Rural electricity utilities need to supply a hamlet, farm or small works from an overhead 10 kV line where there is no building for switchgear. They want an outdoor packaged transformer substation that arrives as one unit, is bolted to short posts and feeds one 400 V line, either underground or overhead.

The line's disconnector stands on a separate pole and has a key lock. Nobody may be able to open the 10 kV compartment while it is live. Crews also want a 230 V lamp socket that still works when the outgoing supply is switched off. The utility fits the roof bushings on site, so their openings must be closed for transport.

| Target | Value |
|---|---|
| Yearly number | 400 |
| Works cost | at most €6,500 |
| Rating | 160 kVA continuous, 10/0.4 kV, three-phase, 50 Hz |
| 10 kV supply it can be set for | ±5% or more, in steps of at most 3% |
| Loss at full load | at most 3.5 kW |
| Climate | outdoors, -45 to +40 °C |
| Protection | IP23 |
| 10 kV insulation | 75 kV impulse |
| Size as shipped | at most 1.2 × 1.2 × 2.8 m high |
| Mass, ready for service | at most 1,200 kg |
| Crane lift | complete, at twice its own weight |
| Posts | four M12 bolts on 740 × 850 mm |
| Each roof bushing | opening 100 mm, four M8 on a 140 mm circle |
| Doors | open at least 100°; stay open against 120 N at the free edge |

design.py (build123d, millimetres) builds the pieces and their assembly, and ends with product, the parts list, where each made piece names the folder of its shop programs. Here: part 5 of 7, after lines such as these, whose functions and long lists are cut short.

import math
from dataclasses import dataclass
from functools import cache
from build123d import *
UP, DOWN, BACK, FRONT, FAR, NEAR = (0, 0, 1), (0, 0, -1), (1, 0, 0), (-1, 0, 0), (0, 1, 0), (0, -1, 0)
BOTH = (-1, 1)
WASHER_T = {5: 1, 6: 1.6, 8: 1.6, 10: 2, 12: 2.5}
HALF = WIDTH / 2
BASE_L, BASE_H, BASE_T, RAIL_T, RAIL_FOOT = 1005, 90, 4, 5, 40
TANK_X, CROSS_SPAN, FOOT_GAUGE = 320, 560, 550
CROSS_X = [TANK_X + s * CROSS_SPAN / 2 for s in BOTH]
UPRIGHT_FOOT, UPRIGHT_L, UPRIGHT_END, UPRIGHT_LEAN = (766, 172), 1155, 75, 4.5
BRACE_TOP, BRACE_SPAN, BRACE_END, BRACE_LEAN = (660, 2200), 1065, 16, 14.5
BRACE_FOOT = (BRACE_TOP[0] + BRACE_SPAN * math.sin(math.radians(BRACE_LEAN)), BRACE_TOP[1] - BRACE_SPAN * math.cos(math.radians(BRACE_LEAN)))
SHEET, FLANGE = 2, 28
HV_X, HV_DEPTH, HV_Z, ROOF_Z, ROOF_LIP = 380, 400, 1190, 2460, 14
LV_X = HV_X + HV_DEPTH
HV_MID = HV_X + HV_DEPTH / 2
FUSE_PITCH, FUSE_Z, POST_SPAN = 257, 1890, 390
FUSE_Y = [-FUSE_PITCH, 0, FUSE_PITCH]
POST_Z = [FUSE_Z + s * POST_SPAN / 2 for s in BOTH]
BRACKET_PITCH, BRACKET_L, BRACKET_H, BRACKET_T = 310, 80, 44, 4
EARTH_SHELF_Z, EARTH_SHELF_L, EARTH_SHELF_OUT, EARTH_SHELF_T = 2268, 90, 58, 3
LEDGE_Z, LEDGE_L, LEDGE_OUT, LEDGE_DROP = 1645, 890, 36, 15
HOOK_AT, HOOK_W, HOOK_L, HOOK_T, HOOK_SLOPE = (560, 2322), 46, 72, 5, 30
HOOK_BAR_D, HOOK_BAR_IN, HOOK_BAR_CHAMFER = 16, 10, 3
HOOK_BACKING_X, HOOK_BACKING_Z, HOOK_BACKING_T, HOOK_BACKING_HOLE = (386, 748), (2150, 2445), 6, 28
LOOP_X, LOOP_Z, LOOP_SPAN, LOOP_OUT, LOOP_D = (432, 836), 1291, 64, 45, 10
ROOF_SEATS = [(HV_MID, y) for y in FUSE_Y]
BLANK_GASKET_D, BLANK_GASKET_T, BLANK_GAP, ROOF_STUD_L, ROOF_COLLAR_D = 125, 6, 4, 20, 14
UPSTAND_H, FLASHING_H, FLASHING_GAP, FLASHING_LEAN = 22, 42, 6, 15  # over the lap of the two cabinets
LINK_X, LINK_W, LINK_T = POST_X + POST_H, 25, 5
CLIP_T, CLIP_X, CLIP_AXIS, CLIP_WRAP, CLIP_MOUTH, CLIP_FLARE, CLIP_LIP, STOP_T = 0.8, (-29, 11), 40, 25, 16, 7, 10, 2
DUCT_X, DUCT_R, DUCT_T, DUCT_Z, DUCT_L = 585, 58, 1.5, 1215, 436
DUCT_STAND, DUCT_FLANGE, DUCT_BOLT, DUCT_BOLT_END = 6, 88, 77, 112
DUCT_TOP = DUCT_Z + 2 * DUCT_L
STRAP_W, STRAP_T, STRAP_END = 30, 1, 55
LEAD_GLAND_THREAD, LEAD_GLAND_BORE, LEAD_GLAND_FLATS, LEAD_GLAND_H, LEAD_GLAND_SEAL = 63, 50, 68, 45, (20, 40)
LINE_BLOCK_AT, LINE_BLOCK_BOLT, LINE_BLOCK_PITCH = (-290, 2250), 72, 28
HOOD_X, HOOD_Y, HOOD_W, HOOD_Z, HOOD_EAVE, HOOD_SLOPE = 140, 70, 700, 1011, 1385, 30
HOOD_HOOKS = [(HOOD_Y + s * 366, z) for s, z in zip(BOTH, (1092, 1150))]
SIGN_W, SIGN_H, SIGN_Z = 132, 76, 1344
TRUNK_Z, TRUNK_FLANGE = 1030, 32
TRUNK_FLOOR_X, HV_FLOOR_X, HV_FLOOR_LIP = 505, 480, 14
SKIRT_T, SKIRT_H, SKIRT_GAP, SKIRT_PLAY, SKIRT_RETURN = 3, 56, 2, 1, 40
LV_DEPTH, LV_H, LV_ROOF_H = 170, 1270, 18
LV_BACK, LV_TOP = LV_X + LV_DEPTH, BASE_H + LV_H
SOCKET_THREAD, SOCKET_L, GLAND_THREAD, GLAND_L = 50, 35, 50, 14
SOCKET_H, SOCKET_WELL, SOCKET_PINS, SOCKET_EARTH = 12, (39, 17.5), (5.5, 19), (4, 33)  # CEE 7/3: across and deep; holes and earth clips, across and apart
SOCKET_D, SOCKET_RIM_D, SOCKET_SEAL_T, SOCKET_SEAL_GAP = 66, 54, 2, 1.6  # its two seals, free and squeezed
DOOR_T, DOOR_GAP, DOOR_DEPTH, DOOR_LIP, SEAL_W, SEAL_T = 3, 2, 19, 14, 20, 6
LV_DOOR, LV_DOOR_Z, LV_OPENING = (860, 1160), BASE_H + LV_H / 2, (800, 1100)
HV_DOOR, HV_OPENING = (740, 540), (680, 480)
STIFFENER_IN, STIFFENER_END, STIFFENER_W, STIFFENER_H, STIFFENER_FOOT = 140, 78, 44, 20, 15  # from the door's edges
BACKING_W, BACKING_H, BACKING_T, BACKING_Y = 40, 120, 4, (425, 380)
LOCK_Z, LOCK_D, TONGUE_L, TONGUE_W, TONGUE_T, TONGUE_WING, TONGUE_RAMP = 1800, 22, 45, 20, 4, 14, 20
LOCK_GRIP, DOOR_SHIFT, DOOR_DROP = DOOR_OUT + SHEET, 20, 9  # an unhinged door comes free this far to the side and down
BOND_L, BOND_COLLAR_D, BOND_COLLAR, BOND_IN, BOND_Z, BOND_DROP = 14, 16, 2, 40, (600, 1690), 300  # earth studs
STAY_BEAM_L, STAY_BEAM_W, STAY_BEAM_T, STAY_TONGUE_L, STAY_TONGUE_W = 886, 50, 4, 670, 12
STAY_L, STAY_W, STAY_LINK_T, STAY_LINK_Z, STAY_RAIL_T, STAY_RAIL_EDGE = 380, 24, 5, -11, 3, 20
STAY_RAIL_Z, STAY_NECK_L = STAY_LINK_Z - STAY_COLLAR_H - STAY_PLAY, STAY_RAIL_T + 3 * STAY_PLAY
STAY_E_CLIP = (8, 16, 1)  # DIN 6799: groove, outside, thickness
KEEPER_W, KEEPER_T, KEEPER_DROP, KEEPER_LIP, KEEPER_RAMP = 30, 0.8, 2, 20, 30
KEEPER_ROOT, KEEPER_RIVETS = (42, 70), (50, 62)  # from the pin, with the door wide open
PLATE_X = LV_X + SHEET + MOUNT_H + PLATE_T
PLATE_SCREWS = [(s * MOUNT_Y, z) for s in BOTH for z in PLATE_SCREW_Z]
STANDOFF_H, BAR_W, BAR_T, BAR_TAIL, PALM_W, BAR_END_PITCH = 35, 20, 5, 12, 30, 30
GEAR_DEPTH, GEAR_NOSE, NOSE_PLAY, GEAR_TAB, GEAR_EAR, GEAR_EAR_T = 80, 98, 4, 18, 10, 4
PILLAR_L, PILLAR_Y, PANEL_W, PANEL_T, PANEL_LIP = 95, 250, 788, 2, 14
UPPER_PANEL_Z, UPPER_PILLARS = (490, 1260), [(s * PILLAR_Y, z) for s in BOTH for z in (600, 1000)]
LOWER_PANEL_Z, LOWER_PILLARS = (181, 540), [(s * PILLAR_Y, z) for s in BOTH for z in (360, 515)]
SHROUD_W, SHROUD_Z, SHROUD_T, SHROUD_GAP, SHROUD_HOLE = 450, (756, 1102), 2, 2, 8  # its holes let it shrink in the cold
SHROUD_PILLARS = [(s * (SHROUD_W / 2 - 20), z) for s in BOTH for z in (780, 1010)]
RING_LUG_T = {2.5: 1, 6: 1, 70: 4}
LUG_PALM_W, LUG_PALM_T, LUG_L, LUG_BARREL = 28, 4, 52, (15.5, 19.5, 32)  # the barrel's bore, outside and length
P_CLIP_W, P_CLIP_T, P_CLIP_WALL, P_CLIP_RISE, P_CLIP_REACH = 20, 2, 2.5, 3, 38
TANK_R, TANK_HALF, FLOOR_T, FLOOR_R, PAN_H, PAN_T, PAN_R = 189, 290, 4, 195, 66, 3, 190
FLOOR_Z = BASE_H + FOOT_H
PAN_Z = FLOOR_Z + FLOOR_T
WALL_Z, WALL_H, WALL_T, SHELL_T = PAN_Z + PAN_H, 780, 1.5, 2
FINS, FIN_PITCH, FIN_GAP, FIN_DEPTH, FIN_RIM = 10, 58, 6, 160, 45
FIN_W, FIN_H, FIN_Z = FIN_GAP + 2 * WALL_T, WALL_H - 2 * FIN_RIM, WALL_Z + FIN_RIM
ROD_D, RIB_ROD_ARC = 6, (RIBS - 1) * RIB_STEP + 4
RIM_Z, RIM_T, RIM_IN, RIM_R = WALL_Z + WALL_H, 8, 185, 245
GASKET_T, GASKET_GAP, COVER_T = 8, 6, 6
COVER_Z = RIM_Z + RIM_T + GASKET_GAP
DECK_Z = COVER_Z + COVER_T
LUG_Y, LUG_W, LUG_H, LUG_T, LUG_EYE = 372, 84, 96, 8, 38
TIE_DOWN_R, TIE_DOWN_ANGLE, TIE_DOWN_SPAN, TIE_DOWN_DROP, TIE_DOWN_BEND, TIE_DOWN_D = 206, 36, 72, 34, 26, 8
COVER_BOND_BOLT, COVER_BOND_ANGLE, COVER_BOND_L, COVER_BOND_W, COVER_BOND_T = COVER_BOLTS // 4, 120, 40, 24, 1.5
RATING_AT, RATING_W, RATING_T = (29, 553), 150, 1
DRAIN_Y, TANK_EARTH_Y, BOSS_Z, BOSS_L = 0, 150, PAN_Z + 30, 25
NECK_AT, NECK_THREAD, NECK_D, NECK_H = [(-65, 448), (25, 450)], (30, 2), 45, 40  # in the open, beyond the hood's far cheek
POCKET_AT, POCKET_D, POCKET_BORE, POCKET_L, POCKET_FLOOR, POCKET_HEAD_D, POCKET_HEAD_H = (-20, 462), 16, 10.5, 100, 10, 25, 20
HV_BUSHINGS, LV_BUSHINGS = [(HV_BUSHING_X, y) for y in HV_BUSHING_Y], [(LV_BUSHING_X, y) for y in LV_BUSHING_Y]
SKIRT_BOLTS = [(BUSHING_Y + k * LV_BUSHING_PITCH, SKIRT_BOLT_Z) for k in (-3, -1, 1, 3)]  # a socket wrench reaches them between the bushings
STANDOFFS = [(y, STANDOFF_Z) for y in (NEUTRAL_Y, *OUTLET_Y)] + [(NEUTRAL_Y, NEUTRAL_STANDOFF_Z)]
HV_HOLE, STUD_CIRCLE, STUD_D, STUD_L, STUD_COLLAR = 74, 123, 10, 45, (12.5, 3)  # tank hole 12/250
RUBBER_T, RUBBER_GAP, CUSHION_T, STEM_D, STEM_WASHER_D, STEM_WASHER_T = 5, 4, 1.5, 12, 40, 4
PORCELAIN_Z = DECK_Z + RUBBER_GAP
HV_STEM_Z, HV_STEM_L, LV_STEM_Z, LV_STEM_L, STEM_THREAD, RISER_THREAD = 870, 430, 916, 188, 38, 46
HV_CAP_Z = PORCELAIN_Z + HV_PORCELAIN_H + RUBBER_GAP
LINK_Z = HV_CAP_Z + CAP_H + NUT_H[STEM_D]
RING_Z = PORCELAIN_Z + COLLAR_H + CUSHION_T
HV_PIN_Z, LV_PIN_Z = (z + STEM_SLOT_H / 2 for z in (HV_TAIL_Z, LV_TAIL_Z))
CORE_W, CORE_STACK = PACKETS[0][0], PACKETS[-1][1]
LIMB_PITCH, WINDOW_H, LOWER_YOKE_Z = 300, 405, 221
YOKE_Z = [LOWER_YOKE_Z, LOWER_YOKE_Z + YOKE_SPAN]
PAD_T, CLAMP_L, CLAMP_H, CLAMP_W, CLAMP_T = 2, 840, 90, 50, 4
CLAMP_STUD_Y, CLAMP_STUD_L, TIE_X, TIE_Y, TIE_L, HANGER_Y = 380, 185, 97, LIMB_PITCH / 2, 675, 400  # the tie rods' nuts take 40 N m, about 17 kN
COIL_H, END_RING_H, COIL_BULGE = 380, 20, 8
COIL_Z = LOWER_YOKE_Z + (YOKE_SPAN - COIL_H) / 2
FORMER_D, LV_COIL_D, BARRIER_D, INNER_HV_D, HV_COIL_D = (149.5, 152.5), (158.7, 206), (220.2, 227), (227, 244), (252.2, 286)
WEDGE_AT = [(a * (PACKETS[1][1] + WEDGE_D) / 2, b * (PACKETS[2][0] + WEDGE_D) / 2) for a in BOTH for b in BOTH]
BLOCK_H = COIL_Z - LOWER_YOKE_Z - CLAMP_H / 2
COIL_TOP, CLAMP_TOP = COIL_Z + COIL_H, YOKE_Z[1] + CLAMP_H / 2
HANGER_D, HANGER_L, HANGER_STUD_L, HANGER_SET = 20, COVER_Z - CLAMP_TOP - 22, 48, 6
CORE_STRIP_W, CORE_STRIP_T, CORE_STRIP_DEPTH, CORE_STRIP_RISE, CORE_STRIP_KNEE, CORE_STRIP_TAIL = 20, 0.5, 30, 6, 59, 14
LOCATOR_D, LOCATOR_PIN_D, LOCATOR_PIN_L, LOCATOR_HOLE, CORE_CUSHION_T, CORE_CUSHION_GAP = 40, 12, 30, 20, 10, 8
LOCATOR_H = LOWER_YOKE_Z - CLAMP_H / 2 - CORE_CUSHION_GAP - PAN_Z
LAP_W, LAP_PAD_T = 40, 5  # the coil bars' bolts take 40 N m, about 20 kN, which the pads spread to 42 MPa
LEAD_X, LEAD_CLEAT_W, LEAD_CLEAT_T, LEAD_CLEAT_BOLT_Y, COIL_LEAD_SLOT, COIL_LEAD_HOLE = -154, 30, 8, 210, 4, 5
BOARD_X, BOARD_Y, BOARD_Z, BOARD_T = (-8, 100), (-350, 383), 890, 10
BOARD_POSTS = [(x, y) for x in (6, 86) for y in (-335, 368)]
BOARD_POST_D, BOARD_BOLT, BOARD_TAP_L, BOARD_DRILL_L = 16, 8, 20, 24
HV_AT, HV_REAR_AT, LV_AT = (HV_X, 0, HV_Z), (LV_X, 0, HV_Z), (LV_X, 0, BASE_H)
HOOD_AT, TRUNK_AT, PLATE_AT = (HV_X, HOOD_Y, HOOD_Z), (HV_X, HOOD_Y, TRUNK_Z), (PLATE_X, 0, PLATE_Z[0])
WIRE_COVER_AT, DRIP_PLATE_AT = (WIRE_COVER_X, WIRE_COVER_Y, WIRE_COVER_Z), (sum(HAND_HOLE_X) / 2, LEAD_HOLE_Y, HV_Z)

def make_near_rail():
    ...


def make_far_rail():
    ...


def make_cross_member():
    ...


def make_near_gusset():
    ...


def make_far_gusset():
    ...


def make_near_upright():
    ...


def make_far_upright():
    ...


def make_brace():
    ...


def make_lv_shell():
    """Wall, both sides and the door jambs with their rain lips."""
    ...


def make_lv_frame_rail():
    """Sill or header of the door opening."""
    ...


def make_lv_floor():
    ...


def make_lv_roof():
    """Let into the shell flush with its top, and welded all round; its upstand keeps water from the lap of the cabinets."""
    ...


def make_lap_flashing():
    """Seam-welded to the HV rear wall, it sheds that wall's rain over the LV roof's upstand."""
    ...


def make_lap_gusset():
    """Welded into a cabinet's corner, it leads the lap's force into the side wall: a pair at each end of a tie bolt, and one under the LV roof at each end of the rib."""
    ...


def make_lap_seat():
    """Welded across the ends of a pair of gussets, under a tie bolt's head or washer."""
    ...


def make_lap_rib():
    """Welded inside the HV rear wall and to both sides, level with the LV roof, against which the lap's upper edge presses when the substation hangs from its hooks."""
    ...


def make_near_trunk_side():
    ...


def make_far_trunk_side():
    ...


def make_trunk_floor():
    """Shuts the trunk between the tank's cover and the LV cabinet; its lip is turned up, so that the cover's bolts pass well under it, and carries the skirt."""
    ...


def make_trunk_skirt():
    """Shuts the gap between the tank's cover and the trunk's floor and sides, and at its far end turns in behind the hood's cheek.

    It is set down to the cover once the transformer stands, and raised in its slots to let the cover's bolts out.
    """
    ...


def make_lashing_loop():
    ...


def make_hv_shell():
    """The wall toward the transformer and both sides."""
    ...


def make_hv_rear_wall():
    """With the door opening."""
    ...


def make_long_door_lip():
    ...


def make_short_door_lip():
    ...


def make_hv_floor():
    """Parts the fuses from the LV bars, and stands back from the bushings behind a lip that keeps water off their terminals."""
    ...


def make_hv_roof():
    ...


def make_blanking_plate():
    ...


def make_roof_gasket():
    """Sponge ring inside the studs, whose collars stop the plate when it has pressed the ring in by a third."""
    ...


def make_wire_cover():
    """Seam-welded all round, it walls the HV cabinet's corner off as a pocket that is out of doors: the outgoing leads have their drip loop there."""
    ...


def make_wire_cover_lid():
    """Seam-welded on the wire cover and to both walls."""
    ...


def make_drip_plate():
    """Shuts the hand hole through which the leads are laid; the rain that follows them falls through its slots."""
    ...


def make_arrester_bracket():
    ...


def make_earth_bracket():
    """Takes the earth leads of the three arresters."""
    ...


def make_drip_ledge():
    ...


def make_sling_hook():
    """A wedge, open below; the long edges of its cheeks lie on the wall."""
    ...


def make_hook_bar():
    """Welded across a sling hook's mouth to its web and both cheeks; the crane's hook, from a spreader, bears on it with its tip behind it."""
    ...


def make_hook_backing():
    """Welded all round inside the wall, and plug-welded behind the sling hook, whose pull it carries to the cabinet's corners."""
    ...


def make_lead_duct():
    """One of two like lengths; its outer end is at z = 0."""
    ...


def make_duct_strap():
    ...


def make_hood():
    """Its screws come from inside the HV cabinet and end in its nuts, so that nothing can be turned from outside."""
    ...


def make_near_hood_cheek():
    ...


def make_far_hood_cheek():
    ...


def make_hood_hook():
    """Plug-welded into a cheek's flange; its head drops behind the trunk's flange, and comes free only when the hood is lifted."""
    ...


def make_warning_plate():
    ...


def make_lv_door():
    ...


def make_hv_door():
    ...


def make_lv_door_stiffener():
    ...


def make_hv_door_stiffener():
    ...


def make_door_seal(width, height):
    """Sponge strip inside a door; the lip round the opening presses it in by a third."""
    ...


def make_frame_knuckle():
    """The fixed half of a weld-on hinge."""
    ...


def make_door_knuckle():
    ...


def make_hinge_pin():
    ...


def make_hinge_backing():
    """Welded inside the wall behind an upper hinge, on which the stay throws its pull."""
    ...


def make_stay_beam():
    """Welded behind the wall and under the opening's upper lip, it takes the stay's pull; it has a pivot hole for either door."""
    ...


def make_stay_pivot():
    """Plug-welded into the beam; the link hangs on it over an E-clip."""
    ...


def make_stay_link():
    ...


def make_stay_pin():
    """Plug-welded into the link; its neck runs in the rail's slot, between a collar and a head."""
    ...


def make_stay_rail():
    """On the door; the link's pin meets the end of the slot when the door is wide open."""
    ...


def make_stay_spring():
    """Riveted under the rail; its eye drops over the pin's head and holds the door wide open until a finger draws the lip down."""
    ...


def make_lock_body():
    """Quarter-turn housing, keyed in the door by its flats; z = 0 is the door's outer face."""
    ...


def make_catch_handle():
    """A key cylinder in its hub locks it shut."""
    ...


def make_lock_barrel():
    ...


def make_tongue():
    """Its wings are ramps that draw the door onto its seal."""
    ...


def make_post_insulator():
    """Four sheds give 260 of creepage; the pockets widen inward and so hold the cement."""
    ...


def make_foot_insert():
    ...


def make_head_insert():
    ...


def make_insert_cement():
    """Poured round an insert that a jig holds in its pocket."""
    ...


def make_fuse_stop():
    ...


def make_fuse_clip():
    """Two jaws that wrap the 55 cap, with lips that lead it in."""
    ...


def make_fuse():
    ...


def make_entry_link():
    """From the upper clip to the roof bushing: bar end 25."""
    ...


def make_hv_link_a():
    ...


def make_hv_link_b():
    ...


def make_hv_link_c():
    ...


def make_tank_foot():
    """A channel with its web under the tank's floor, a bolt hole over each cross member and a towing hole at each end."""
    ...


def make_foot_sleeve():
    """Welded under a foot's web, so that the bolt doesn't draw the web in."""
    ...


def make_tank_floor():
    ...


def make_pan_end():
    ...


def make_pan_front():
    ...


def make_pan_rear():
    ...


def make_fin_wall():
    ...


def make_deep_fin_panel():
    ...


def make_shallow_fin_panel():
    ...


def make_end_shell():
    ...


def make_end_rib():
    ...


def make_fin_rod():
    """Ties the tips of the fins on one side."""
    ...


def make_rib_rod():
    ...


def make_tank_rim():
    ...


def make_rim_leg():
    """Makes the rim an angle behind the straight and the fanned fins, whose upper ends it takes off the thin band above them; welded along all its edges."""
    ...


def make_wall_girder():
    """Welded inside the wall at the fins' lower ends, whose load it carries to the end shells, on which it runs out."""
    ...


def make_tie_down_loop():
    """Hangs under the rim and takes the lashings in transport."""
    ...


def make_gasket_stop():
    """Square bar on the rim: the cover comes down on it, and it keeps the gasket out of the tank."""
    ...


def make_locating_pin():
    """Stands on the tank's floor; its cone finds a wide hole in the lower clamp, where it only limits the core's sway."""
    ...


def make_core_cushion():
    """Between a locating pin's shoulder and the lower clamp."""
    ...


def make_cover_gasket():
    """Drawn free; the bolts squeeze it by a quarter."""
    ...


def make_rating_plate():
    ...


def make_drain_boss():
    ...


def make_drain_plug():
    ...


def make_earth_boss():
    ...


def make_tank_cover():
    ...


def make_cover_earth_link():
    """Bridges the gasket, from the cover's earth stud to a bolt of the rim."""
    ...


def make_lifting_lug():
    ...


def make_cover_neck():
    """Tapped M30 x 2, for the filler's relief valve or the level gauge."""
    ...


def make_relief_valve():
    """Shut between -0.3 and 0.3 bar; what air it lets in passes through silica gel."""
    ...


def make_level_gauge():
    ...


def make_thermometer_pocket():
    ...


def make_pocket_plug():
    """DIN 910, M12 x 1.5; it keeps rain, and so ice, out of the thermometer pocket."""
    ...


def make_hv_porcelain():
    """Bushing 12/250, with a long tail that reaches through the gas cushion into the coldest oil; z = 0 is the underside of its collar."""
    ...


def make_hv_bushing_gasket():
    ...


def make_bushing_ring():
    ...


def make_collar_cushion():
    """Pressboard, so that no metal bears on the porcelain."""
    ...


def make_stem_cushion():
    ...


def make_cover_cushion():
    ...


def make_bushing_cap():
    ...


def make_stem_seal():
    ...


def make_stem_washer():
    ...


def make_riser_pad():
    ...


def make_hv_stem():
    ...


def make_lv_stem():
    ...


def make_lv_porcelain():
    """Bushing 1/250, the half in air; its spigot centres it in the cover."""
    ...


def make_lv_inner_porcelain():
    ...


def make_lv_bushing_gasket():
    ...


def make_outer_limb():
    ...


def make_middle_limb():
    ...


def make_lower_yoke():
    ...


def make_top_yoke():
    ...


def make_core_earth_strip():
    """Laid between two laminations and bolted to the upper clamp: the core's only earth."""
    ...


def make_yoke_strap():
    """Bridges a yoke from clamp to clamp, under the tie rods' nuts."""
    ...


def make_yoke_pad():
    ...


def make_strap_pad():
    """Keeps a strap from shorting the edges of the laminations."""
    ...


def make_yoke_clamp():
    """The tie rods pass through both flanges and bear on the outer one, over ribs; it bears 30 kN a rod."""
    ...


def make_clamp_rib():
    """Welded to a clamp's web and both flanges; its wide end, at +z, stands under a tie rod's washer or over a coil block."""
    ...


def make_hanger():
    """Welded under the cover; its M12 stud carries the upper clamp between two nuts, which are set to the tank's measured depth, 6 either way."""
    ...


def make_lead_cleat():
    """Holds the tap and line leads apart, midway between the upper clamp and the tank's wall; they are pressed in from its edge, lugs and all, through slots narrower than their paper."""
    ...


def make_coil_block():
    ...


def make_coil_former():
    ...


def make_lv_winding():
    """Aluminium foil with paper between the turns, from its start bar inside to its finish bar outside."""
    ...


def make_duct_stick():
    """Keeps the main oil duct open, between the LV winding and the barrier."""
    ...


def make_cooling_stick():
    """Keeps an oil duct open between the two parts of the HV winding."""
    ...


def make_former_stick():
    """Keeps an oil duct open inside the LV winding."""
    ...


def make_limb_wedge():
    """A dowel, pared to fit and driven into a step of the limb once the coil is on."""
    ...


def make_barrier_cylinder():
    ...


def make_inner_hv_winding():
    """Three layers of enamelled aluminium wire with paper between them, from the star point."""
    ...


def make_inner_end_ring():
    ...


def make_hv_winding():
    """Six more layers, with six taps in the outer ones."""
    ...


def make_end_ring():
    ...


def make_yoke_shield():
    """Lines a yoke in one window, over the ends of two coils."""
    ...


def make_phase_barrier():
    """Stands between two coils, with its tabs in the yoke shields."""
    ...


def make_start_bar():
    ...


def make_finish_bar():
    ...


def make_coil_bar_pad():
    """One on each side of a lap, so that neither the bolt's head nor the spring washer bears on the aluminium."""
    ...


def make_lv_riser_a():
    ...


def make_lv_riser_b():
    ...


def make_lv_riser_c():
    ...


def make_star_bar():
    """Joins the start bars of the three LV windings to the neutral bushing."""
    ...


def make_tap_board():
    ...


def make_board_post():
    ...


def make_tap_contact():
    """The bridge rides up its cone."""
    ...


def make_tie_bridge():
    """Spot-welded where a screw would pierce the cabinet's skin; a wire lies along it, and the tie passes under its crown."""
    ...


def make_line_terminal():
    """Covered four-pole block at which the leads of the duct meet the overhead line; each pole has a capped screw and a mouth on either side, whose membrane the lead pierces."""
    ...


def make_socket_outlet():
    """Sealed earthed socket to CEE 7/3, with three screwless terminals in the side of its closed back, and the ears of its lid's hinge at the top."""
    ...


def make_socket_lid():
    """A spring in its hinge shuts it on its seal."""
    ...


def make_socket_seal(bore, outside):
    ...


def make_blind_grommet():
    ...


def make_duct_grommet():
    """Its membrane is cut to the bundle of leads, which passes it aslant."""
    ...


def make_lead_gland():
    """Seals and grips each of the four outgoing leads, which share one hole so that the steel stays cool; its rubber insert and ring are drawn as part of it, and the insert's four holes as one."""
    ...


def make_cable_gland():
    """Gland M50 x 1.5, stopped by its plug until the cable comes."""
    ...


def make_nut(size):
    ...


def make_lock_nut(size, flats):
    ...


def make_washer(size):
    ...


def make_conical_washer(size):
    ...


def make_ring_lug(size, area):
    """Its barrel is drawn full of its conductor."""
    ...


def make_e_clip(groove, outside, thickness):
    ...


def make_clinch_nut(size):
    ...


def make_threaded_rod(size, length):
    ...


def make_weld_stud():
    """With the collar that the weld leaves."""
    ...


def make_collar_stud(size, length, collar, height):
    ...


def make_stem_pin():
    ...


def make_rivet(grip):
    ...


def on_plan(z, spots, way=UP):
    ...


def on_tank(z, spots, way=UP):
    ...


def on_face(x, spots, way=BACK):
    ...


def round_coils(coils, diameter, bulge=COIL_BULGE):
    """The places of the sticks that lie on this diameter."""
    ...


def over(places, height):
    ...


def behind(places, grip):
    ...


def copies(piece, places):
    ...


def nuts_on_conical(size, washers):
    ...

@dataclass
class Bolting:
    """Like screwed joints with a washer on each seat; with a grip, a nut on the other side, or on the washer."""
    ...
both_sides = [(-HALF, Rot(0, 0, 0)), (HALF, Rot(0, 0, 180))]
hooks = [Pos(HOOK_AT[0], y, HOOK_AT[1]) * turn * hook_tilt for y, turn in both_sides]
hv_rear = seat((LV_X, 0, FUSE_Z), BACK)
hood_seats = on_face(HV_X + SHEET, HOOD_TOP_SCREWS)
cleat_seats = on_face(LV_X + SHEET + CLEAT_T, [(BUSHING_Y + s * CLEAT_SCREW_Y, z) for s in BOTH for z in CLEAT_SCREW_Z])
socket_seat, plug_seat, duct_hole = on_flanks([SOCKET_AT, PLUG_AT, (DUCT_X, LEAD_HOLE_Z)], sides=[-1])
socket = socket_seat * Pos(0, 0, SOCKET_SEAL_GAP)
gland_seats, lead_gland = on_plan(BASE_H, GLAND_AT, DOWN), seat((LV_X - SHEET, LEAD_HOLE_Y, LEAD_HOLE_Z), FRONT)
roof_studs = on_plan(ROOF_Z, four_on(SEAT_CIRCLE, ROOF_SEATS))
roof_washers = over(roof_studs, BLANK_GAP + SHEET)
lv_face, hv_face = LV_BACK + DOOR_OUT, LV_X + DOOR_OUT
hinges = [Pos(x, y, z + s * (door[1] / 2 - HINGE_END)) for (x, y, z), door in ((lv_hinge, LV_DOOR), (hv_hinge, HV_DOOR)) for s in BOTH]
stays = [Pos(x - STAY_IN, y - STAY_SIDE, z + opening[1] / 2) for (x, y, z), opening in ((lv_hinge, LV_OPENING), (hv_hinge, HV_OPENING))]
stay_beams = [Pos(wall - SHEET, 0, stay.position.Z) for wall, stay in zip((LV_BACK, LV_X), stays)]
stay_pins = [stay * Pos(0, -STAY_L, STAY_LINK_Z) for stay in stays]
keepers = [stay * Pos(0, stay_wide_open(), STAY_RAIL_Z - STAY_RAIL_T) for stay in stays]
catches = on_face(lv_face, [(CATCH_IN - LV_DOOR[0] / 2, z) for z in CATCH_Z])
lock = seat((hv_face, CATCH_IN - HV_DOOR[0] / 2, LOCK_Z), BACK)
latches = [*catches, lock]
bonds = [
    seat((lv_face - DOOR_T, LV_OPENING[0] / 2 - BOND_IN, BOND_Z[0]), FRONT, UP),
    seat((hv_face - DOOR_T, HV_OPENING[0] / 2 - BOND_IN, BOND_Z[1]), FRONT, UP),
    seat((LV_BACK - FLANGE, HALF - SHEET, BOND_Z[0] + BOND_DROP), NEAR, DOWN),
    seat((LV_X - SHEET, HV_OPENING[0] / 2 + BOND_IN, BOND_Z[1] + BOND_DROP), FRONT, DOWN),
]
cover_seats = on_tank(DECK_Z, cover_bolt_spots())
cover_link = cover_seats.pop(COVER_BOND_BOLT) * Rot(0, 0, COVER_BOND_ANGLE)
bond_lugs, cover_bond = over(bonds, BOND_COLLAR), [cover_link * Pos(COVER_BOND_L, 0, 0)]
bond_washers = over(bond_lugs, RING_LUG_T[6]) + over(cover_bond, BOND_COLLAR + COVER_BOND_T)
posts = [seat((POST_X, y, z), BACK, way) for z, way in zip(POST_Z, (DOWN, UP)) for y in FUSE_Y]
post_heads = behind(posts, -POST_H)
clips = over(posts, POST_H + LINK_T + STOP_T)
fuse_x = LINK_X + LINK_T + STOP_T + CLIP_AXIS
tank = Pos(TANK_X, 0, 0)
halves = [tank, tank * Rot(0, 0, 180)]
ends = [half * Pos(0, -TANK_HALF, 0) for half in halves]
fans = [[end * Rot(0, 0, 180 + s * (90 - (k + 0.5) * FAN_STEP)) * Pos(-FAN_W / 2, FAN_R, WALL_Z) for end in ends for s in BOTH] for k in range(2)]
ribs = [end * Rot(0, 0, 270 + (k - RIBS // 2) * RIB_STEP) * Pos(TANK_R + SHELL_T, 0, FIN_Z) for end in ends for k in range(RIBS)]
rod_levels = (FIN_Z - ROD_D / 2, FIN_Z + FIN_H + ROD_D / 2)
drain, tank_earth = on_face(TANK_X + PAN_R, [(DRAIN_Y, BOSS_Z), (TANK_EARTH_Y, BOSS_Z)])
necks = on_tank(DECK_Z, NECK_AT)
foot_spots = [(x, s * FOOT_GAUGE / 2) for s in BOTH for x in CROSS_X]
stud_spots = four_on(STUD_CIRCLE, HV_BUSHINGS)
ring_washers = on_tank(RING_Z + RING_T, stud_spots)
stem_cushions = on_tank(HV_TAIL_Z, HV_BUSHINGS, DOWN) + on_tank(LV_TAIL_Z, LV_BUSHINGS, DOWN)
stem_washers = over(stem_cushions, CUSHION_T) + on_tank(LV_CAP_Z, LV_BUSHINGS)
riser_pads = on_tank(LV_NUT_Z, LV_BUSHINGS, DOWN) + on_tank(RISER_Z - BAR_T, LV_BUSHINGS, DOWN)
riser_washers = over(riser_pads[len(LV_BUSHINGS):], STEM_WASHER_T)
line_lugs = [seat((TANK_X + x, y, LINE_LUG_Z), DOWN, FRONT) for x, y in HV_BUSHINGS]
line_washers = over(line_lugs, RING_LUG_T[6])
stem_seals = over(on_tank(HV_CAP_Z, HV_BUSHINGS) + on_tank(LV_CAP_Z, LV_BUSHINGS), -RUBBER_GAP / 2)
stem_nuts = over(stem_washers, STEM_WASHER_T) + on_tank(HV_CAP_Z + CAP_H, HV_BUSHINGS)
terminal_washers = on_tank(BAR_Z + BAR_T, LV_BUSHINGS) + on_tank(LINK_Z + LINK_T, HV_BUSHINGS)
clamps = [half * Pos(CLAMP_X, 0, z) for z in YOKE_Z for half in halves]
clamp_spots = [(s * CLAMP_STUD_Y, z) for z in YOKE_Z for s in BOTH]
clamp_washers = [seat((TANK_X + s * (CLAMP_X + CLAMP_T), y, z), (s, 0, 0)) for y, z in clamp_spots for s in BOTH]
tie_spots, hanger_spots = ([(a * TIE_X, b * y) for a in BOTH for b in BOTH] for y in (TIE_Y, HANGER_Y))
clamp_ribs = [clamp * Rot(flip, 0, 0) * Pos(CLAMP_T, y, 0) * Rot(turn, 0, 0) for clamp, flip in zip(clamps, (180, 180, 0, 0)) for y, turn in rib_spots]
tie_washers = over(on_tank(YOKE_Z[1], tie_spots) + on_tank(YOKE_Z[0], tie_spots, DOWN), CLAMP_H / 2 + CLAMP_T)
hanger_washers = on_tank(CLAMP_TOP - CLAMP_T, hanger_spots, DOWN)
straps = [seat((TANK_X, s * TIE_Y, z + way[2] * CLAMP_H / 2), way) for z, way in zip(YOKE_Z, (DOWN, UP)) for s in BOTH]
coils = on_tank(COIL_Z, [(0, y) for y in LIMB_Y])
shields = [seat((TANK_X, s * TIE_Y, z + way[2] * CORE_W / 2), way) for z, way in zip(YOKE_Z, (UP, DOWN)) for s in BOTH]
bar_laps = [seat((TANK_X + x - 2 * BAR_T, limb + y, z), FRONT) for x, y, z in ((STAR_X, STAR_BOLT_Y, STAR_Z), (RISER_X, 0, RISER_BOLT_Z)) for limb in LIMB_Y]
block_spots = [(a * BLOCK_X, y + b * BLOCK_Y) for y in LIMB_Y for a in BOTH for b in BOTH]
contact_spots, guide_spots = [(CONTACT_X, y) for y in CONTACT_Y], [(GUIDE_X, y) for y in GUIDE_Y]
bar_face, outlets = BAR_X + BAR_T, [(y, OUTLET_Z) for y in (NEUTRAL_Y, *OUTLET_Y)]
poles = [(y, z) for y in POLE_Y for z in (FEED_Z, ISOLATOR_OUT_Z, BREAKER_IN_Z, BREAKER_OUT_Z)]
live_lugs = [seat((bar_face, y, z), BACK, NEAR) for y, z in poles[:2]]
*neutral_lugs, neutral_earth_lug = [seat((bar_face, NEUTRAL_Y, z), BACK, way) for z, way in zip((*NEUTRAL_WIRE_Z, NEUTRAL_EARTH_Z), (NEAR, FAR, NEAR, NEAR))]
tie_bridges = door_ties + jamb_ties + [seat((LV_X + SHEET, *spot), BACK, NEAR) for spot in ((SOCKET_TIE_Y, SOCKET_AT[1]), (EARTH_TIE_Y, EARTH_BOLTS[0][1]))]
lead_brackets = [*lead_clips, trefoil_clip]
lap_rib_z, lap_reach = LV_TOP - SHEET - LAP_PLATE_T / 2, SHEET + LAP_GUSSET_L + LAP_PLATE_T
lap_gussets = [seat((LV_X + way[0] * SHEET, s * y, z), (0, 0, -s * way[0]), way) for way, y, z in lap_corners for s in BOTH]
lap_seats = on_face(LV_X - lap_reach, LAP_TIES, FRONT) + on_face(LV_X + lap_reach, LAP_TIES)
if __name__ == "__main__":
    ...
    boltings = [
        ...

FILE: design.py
        skirt_fix := Bolting("Skirt", 6, 16, on_face(TRUNK_FLOOR_X - SKIRT_T, SKIRT_BOLTS, FRONT), conical=True),
        hood_fix := Bolting("Hood", 6, 10, hood_seats, pan_head=True),
        tongue_fix := Bolting("Tongue", 6, 12, behind(latches, LOCK_GRIP + TONGUE_T), pan_head=True, conical=True),
        post_fix := Bolting("Insulator", 12, 20, behind(posts, SHEET), conical=True),
        clip_fix := Bolting("Fuse clip", 8, 25, over(clips, CLIP_T), conical=True),
        cover_fix := Bolting("Cover", 10, 45, cover_seats, DECK_Z - RIM_Z),
        cover_earth_fix := Bolting("Cover earth", 10, 50, over([cover_link], BOND_COLLAR + COVER_BOND_T), DECK_Z - RIM_Z + BOND_COLLAR + COVER_BOND_T, conical=True),
        lead_fix := Bolting("Lead cleat", 8, 25, on_tank(CLAMP_TOP + LEAD_CLEAT_T, [(-TIE_X, s * LEAD_CLEAT_BOLT_Y) for s in BOTH]), LEAD_CLEAT_T + CLAMP_T, conical=True),
        core_earth_fix := Bolting("Core earth", 8, 20, on_tank(CLAMP_TOP + CORE_STRIP_T, [(TIE_X, -LEAD_CLEAT_BOLT_Y)]), CORE_STRIP_T + CLAMP_T, conical=True),
        coil_bar_fix := Bolting("Coil bar", 10, 35, over(bar_laps, LAP_PAD_T), 2 * (BAR_T + LAP_PAD_T), True, conical=True),
        board_fix := Bolting("Tap board", BOARD_BOLT, 25, on_tank(BOARD_Z - BOARD_T, BOARD_POSTS, DOWN), conical=True),
        plate_fix := Bolting("Mounting plate", 6, 12, on_face(PLATE_X, PLATE_SCREWS), pan_head=True),
        pole_fix := Bolting("Pole", 8, 20, over(live_lugs, RING_LUG_T[6]) + on_face(bar_face, poles[2:]), conical=True),
        standoff_fix := Bolting("Standoff", 6, 16, on_face(bar_face, STANDOFFS)),
        neutral_fix := Bolting("Neutral earth", 8, 25, over([neutral_earth_lug], RING_LUG_T[70]), BAR_T + RING_LUG_T[70], conical=True),
        wire_fix := Bolting("Neutral wire", 6, 16, over(neutral_lugs, RING_LUG_T[6]), BAR_T + RING_LUG_T[6], conical=True),
        bundle_fix := Bolting("Lead clip", 6, 12, over(lead_brackets, P_CLIP_T), pan_head=True),
        outlet_fix := Bolting("Outlet", 10, 25, on_face(bar_face + LUG_PALM_T, outlets), BAR_T + LUG_PALM_T, conical=True),
        cleat_fix := Bolting("Cleat", 6, 16, cleat_seats),
        panel_fix := Bolting("Panel", 6, 12, on_face(PLATE_X + PILLAR_L + PANEL_T, UPPER_PILLARS), pan_head=True),
        guard_fix := Bolting("Guard", 6, 12, on_face(PLATE_X + GEAR_DEPTH + PANEL_T, LOWER_PILLARS) + on_face(PLATE_X + GEAR_DEPTH + SHROUD_T, SHROUD_PILLARS), pan_head=True),
    ]

    assembly = Compound(children=[
        Pos(0, -HALF, 0) * make_near_rail(),  # Near rail-1
        Pos(0, HALF, 0) * make_far_rail(),  # Far rail-1
        *[Pos(x, 0, BASE_H) * make_cross_member() for x in CROSS_X],  # Cross member
        Pos(LV_AT) * make_near_gusset(),  # Near gusset-1
        Pos(LV_AT) * make_far_gusset(),  # Far gusset-1
        Pos(UPRIGHT_FOOT[0], -HALF, UPRIGHT_FOOT[1]) * Rot(0, UPRIGHT_LEAN, 0) * make_near_upright(),  # Near upright-1
        Pos(UPRIGHT_FOOT[0], HALF, UPRIGHT_FOOT[1]) * Rot(0, UPRIGHT_LEAN, 0) * make_far_upright(),  # Far upright-1
        Pos(BRACE_FOOT[0], -HALF, BRACE_FOOT[1]) * Rot(0, -BRACE_LEAN, 0) * make_brace(),  # Brace-1
        Pos(BRACE_TOP[0], HALF, BRACE_TOP[1]) * Rot(0, -BRACE_LEAN, 0) * Rot(180, 0, 0) * make_brace(),  # Brace-2

        Pos(LV_AT) * make_lv_shell(),  # LV shell-1
        *[Pos(LV_BACK, 0, LV_DOOR_Z) * Rot(turn, 0, 0) * Pos(0, 0, -LV_OPENING[1] / 2) * make_lv_frame_rail() for turn in (0, 180)],  # LV frame rail
        Pos(LV_X + LV_DEPTH / 2, 0, BASE_H) * make_lv_floor(),  # LV floor-1
        Pos(LV_X + LV_DEPTH / 2, 0, LV_TOP) * make_lv_roof(),  # LV roof-1

        Pos(TRUNK_AT) * make_near_trunk_side(),  # Near trunk side-1
        Pos(TRUNK_AT) * make_far_trunk_side(),  # Far trunk side-1
        Pos(TRUNK_FLOOR_X, HOOD_Y, TRUNK_Z) * make_trunk_floor(),  # Trunk floor-1
        Pos(TRUNK_FLOOR_X, HOOD_Y, TRUNK_Z) * make_trunk_skirt(),  # Trunk skirt-1
        *copies(make_clinch_nut(6), behind(skirt_fix.seats, SKIRT_T + SHEET)),  # Skirt clinch nut
        *[Pos(x, y, LOOP_Z) * turn * make_lashing_loop() for x in LOOP_X for y, turn in both_sides],  # Lashing loop
        socket_seat * Pos(0, 0, SOCKET_SEAL_GAP / 2) * make_socket_seal(SOCKET_THREAD, SOCKET_D),  # Socket gasket-1
        socket * make_socket_outlet(),  # Socket outlet-1
        socket * make_socket_lid(),  # Socket lid-1
        socket * Pos(0, 0, SOCKET_H + SOCKET_SEAL_GAP / 2) * make_socket_seal(SOCKET_WELL[0], SOCKET_RIM_D),  # Socket lid seal-1
        *copies(make_lock_nut(SOCKET_THREAD, 60), behind([socket_seat], SHEET)),  # Socket nut
        plug_seat * make_blind_grommet(),  # Blind grommet-1
        *copies(make_cable_gland(), gland_seats),  # Cable gland
        *copies(make_lock_nut(GLAND_THREAD, 60), behind(gland_seats, SHEET)),  # Gland nut

        Pos(HV_AT) * make_hv_shell(),  # HV shell-1
        Pos(HV_REAR_AT) * make_hv_rear_wall(),  # HV rear wall-1
        *[hv_rear * Pos(0, s * (HV_OPENING[1] + SHEET) / 2, 0) * make_long_door_lip() for s in BOTH],  # Long door lip
        *[hv_rear * Pos(s * (HV_OPENING[0] + SHEET) / 2, 0, 0) * make_short_door_lip() for s in BOTH],  # Short door lip
        Pos(HV_AT) * make_hv_floor(),  # HV floor-1
        Pos(HV_MID, 0, ROOF_Z) * make_hv_roof(),  # HV roof-1
        *copies(make_roof_gasket(), on_plan(ROOF_Z + BLANK_GAP / 2, ROOF_SEATS)),  # Roof gasket
        *copies(make_blanking_plate(), on_plan(ROOF_Z + BLANK_GAP, ROOF_SEATS)),  # Blanking plate
        *copies(make_collar_stud(8, ROOF_STUD_L, ROOF_COLLAR_D, BLANK_GAP), roof_studs),  # Roof stud
        *copies(make_conical_washer(8), roof_washers),  # Roof washer
        *nuts_on_conical(8, roof_washers),  # Roof nut
        Pos(WIRE_COVER_AT) * make_wire_cover(),  # Wire cover-1
        Pos(WIRE_COVER_AT) * make_wire_cover_lid(),  # Wire cover lid-1
        Pos(DRIP_PLATE_AT) * make_drip_plate(),  # Drip plate-1
        *copies(make_clinch_nut(6), behind(drip_fix.seats, 2 * SHEET)),  # Floor clinch nut
        Pos(LV_X, 0, LV_TOP + FLASHING_GAP + FLASHING_H) * make_lap_flashing(),  # Lap flashing-1
        *copies(make_lap_gusset(), lap_gussets),  # Lap gusset
        *copies(make_lap_seat(), lap_seats),  # Lap seat
        Pos(LV_X, 0, lap_rib_z) * make_lap_rib(),  # Lap rib-1
        *[Pos(HV_X, k * BRACKET_PITCH, ROOF_Z - ROOF_LIP - 1 - BRACKET_H / 2) * make_arrester_bracket() for k in (-1, 0, 1)],  # Arrester bracket
        Pos(HV_X, 0, EARTH_SHELF_Z) * make_earth_bracket(),  # Earth bracket-1
        Pos(HV_X, 0, LEDGE_Z) * make_drip_ledge(),  # Drip ledge-1
        *copies(make_sling_hook(), hooks),  # Sling hook
        *[hook * Pos(HOOK_L - HOOK_BAR_IN, 0, HOOK_BAR_D / 2 - HOOK_T) * Rot(90, 0, 0) * make_hook_bar() for hook in hooks],  # Hook bar
        *[Pos(HOOK_AT[0], s * (HALF - SHEET - HOOK_BACKING_T / 2), HOOK_AT[1]) * make_hook_backing() for s in BOTH],  # Hook backing
        Pos(DUCT_X, -HALF, DUCT_Z) * make_lead_duct(),  # Lead duct-1
        Pos(DUCT_X, -HALF, DUCT_TOP) * Rot(0, 180, 0) * make_lead_duct(),  # Lead duct-2
        *[Pos(DUCT_X, -HALF - DUCT_STAND, z) * make_duct_strap() for z in (DUCT_Z + STRAP_END, DUCT_Z + DUCT_L, DUCT_TOP - STRAP_END)],  # Duct strap
        duct_hole * make_duct_grommet(),  # Duct grommet-1
        lead_gland * make_lead_gland(),  # Lead gland-1
        *copies(make_lock_nut(LEAD_GLAND_THREAD, 75), behind([lead_gland], 2 * SHEET)),  # Lead gland nut
        Pos(LV_X, *LINE_BLOCK_AT) * make_line_terminal(),  # Line terminal-1

        Pos(HOOD_AT) * make_hood(),  # Hood-1
        Pos(HOOD_AT) * make_near_hood_cheek(),  # Near hood cheek-1
        Pos(HOOD_AT) * make_far_hood_cheek(),  # Far hood cheek-1
        *copies(make_hood_hook(), on_face(HV_X, HOOD_HOOKS)),  # Hood hook
        Pos(HOOD_X, HOOD_Y, SIGN_Z) * make_warning_plate(),  # Warning plate-1
        *copies(make_clinch_nut(6), behind(hood_seats, 2 * SHEET)),  # Hood clinch nut

        Pos(lv_face, 0, LV_DOOR_Z) * make_lv_door(),  # LV door-1
        Pos(hv_face, 0, FUSE_Z) * make_hv_door(),  # HV door-1
        *[Pos(lv_face - DOOR_T, s * (LV_DOOR[0] / 2 - STIFFENER_IN), LV_DOOR_Z) * make_lv_door_stiffener() for s in BOTH],  # LV door stiffener
        *[Pos(hv_face - DOOR_T, s * (HV_DOOR[0] / 2 - STIFFENER_IN), FUSE_Z) * make_hv_door_stiffener() for s in BOTH],  # HV door stiffener
        Pos(lv_face - DOOR_T, 0, LV_DOOR_Z) * make_door_seal(*LV_OPENING),  # LV door seal-1
        Pos(hv_face - DOOR_T, 0, FUSE_Z) * make_door_seal(*HV_OPENING),  # HV door seal-1
        *copies(make_frame_knuckle(), hinges),  # Frame knuckle
        *copies(make_door_knuckle(), hinges),  # Door knuckle
        *copies(make_hinge_pin(), hinges),  # Hinge pin
        *[beam * Pos(0, y, -STAY_BEAM_T) * make_hinge_backing() for beam, y in zip(stay_beams, BACKING_Y)],  # Hinge backing
        *copies(make_stay_beam(), stay_beams),  # Stay beam
        *copies(make_stay_pivot(), stays),  # Stay pivot
        *copies(make_stay_link(), over(stays, STAY_LINK_Z)),  # Stay link
        *copies(make_e_clip(*STAY_E_CLIP), behind(stays, -STAY_LINK_Z)),  # Stay E-clip
        *copies(make_stay_pin(), stay_pins),  # Stay pin
        *copies(make_stay_rail(), over(stays, STAY_RAIL_Z)),  # Stay rail
        *copies(make_stay_spring(), keepers),  # Stay spring
        *[keeper * Pos(0, y, STAY_RAIL_T) * make_rivet(STAY_RAIL_T + KEEPER_T) for keeper in keepers for y in KEEPER_RIVETS],  # Stay rivet
        *copies(make_lock_body(), catches),  # Catch body
        *copies(make_catch_handle(), catches),  # Catch handle
        lock * make_lock_body(),  # Lock body-1
        lock * make_lock_barrel(),  # Lock barrel-1
        *copies(make_lock_nut(LOCK_D, 27), behind(latches, DOOR_T)),  # Lock nut
        *copies(make_tongue(), over(latches, -LOCK_GRIP)),  # Tongue
        *copies(make_collar_stud(6, BOND_L, BOND_COLLAR_D, BOND_COLLAR), bonds + cover_bond),  # Earth stud
        *copies(make_ring_lug(6, 6), bond_lugs),  # Door bond lug
        *copies(make_tie_bridge(), tie_bridges),  # Tie bridge
        *copies(make_conical_washer(6), bond_washers),  # Earth stud washer
        *nuts_on_conical(6, bond_washers),  # Earth stud nut

        *copies(make_post_insulator(), posts),  # Post insulator
        *copies(make_foot_insert(), posts),  # Foot insert
        *copies(make_head_insert(), post_heads),  # Head insert
        *copies(make_insert_cement(), posts + post_heads),  # Insert cement
        *copies(make_fuse_stop(), over(clips, -STOP_T)),  # Fuse stop
        *copies(make_fuse_clip(), clips),  # Fuse clip
        *[Pos(fuse_x, y, FUSE_Z) * make_fuse() for y in FUSE_Y],  # Fuse
        *[Pos(LINK_X, y, POST_Z[1]) * make_entry_link() for y in FUSE_Y],  # Entry link
        tank * Pos(*HV_BUSHINGS[0], LINK_Z) * make_hv_link_a(),  # HV link A-1
        tank * Pos(*HV_BUSHINGS[1], LINK_Z) * make_hv_link_b(),  # HV link B-1
        tank * Pos(*HV_BUSHINGS[2], LINK_Z) * make_hv_link_c(),  # HV link C-1

        *[Pos(TANK_X, s * FOOT_GAUGE / 2, FLOOR_Z) * make_tank_foot() for s in BOTH],  # Tank foot
        *copies(make_foot_sleeve(), on_plan(BASE_H, foot_spots)),  # Foot sleeve
        Pos(TANK_X, 0, FLOOR_Z) * make_tank_floor(),  # Tank floor-1
        *copies(make_pan_end(), over(ends, PAN_Z)),  # Pan end
        tank * Pos(PAN_T / 2 - PAN_R, 0, PAN_Z) * make_pan_front(),  # Pan front-1
        tank * Pos(PAN_R - PAN_T / 2, 0, PAN_Z) * make_pan_rear(),  # Pan rear-1
        *[half * Pos(-TANK_R, -TANK_HALF, WALL_Z) * Rot(0, 0, 90) * make_fin_wall() for half in halves],  # Fin wall
        *copies(make_deep_fin_panel(), fans[0]),  # Deep fin panel
        *copies(make_shallow_fin_panel(), fans[1]),  # Shallow fin panel
        *copies(make_end_shell(), over(ends, WALL_Z)),  # End shell
        *copies(make_end_rib(), ribs),  # End rib
        *[half * Pos(0, 0, z) * make_fin_rod() for half in halves for z in rod_levels],  # Fin rod
        *copies(make_wall_girder(), over(halves, FIN_Z)),  # Wall girder
        *copies(make_rim_leg(), over(halves, RIM_Z)),  # Rim leg
        *[end * Pos(0, 0, z) * Rot(0, 0, 270 - RIB_ROD_ARC / 2) * make_rib_rod() for end in ends for z in rod_levels],  # Rib rod
        Pos(TANK_X, 0, RIM_Z) * make_tank_rim(),  # Tank rim-1
        *[end * Rot(0, 0, s * TIE_DOWN_ANGLE) * Pos(0, -TIE_DOWN_R, RIM_Z) * make_tie_down_loop() for end in ends for s in BOTH],  # Tie down loop
        *copies(make_gasket_stop(), over(halves, COVER_Z - GASKET_GAP / 2)),  # Gasket stop
        *copies(make_locating_pin(), on_tank(PAN_Z, hanger_spots)),  # Locating pin
        *copies(make_core_cushion(), on_tank(PAN_Z + LOCATOR_H + CORE_CUSHION_GAP / 2, hanger_spots)),  # Core cushion
        Pos(TANK_X - TANK_R - WALL_T - FIN_DEPTH, *RATING_AT) * make_rating_plate(),  # Rating plate-1
        drain * make_drain_boss(),  # Drain boss-1
        drain * Pos(0, 0, BOSS_L) * make_drain_plug(),  # Drain plug-1
        tank_earth * make_earth_boss(),  # Earth boss-1

        Pos(TANK_X, 0, COVER_Z - GASKET_GAP / 2) * make_cover_gasket(),  # Cover gasket-1
        Pos(TANK_X, 0, COVER_Z) * make_tank_cover(),  # Tank cover-1
        *[Pos(TANK_X, s * LUG_Y, DECK_Z) * make_lifting_lug() for s in BOTH],  # Lifting lug
        cover_link * make_washer(10),  # Earth link washer-1
        cover_link * Pos(0, 0, BOND_COLLAR) * make_cover_earth_link(),  # Cover earth link-1
        *copies(make_cover_neck(), necks),  # Cover neck
        necks[0] * Pos(0, 0, NECK_H) * make_relief_valve(),  # Filler relief valve-1
        necks[1] * Pos(0, 0, NECK_H) * make_level_gauge(),  # Oil level gauge-1
        tank * Pos(*POCKET_AT, DECK_Z) * make_thermometer_pocket(),  # Thermometer pocket-1
        tank * Pos(*POCKET_AT, DECK_Z + POCKET_HEAD_H) * make_pocket_plug(),  # Pocket plug-1
        *copies(make_hv_porcelain(), on_tank(PORCELAIN_Z, HV_BUSHINGS)),  # HV porcelain
        *copies(make_hv_bushing_gasket(), on_tank(DECK_Z + RUBBER_GAP / 2, HV_BUSHINGS)),  # HV bushing gasket
        *copies(make_collar_cushion(), on_tank(RING_Z - CUSHION_T, HV_BUSHINGS)),  # Collar cushion
        *copies(make_bushing_ring(), on_tank(RING_Z, HV_BUSHINGS)),  # Bushing ring
        *copies(make_weld_stud(), on_tank(DECK_Z, stud_spots)),  # Bushing stud
        *copies(make_washer(STUD_D), ring_washers),  # Bushing washer
        *copies(make_nut(STUD_D), over(ring_washers, WASHER_T[STUD_D])),  # Bushing nut
        *copies(make_bushing_cap(), on_tank(HV_CAP_Z, HV_BUSHINGS)),  # Bushing cap
        *copies(make_hv_stem(), on_tank(HV_STEM_Z, HV_BUSHINGS)),  # HV stem
        *copies(make_lv_porcelain(), on_tank(PORCELAIN_Z, LV_BUSHINGS)),  # LV porcelain
        *copies(make_cover_cushion(), on_tank(COVER_Z, LV_BUSHINGS, DOWN)),  # Cover cushion
        *copies(make_lv_inner_porcelain(), on_tank(COVER_Z - CUSHION_T, LV_BUSHINGS)),  # LV inner porcelain
        *copies(make_lv_bushing_gasket(), on_tank(DECK_Z + RUBBER_GAP / 2, LV_BUSHINGS)),  # LV bushing gasket
        *copies(make_lv_stem(), on_tank(LV_STEM_Z, LV_BUSHINGS)),  # LV stem
        *copies(make_stem_pin(), on_tank(HV_PIN_Z, HV_BUSHINGS) + on_tank(LV_PIN_Z, LV_BUSHINGS)),  # Stem pin
        *copies(make_stem_seal(), stem_seals),  # Stem seal
        *copies(make_stem_cushion(), stem_cushions),  # Stem cushion
        *copies(make_stem_washer(), stem_washers),  # Stem washer
        *copies(make_riser_pad(), riser_pads),  # Riser pad
        *copies(make_nut(STEM_D), stem_nuts),  # Stem nut
        *copies(make_conical_washer(STEM_D), terminal_washers),  # Terminal washer
        *nuts_on_conical(STEM_D, terminal_washers),  # Terminal nut
        *copies(make_ring_lug(STEM_D, 6), line_lugs),  # Line lead lug
        *copies(make_conical_washer(STEM_D), line_washers),  # Line lead washer
        *nuts_on_conical(STEM_D, line_washers),  # Line lead nut

        Pos(TANK_X, 0, YOKE_Z[0]) * Rot(180, 0, 0) * make_lower_yoke(),  # Lower yoke-1
        *[half * Pos(0, LIMB_PITCH, YOKE_Z[0]) * make_outer_limb() for half in halves],  # Outer limb
        Pos(TANK_X, 0, YOKE_Z[0]) * make_middle_limb(),  # Middle limb-1
        Pos(TANK_X, 0, YOKE_Z[1]) * make_top_yoke(),  # Top yoke-1
        *copies(make_yoke_pad(), clamps),  # Yoke pad
        *copies(make_yoke_clamp(), clamps),  # Yoke clamp

        *copies(make_clamp_rib(), clamp_ribs),  # Clamp rib
        *copies(make_yoke_strap(), straps),  # Yoke strap
        *copies(make_strap_pad(), over(straps, (CORE_W - CLAMP_H) / 2)),  # Strap pad
        Pos(TANK_X, -LEAD_CLEAT_BOLT_Y, CLAMP_TOP) * make_core_earth_strip(),  # Core earth strip-1
        Pos(TANK_X, 0, CLAMP_TOP) * make_lead_cleat(),  # Lead cleat-1
        *copies(make_threaded_rod(12, CLAMP_STUD_L), on_face(TANK_X + CLAMP_STUD_L / 2, clamp_spots)),  # Clamp stud
        *copies(make_conical_washer(12), clamp_washers),  # Clamp washer
        *nuts_on_conical(12, clamp_washers),  # Clamp nut
        *copies(make_threaded_rod(12, TIE_L), on_tank(COIL_Z + (COIL_H + TIE_L) / 2, tie_spots)),  # Tie rod
        *copies(make_conical_washer(12), tie_washers),  # Tie washer
        *nuts_on_conical(12, tie_washers),  # Tie nut
        *copies(make_hanger(), on_tank(COVER_Z - HANGER_L, hanger_spots)),  # Hanger
        *copies(make_conical_washer(12), hanger_washers),  # Hanger washer
        *nuts_on_conical(12, hanger_washers),  # Hanger nut
        *copies(make_nut(12), on_tank(CLAMP_TOP, hanger_spots)),  # Setting nut
        *copies(make_coil_block(), on_tank(COIL_Z - BLOCK_H, block_spots) + on_tank(COIL_Z + COIL_H, block_spots)),  # Coil block
        *copies(make_coil_former(), coils),  # Coil former
        *copies(make_lv_winding(), coils),  # LV winding
        *copies(make_duct_stick(), round_coils(coils, LV_COIL_D[1])),  # Duct stick
        *copies(make_cooling_stick(), round_coils(coils, INNER_HV_D[1])),  # Cooling stick
        *copies(make_former_stick(), round_coils(coils, FORMER_D[1], 0)),  # Former stick
        *[coil * Pos(*spot) * make_limb_wedge() for coil in coils for spot in WEDGE_AT],  # Limb wedge
        *copies(make_barrier_cylinder(), coils),  # Barrier cylinder
        *copies(make_inner_hv_winding(), over(coils, END_RING_H)),  # Inner HV winding
        *copies(make_inner_end_ring(), coils + over(coils, COIL_H - END_RING_H)),  # Inner end ring
        *copies(make_hv_winding(), over(coils, END_RING_H)),  # HV winding
        *copies(make_end_ring(), coils + over(coils, COIL_H - END_RING_H)),  # End ring
        *copies(make_yoke_shield(), shields),  # Yoke shield
        *copies(make_phase_barrier(), over(shields[:2], WINDOW_H / 2)),  # Phase barrier
        *copies(make_start_bar(), over(coils, COIL_H)),  # Start bar
        *copies(make_finish_bar(), over(coils, COIL_H)),  # Finish bar
        coils[0] * Pos(0, 0, COIL_H) * make_lv_riser_a(),  # LV riser A-1
        coils[1] * Pos(0, 0, COIL_H) * make_lv_riser_b(),  # LV riser B-1
        coils[2] * Pos(0, 0, COIL_H) * make_lv_riser_c(),  # LV riser C-1
        coils[1] * Pos(0, 0, COIL_H) * make_star_bar(),  # Star bar-1
        *copies(make_coil_bar_pad(), bar_laps + behind(bar_laps, 2 * BAR_T)),  # Coil bar pad
        *copies(make_conical_washer(STEM_D), riser_washers),  # Riser washer
        *nuts_on_conical(STEM_D, riser_washers),  # Riser nut

        Pos(TANK_X, 0, BOARD_Z) * make_tap_board(),  # Tap board-1
        *copies(make_board_post(), on_tank(BOARD_Z, BOARD_POSTS)),  # Board post
        *copies(make_tap_contact(), on_tank(BOARD_Z, contact_spots)),  # Tap contact
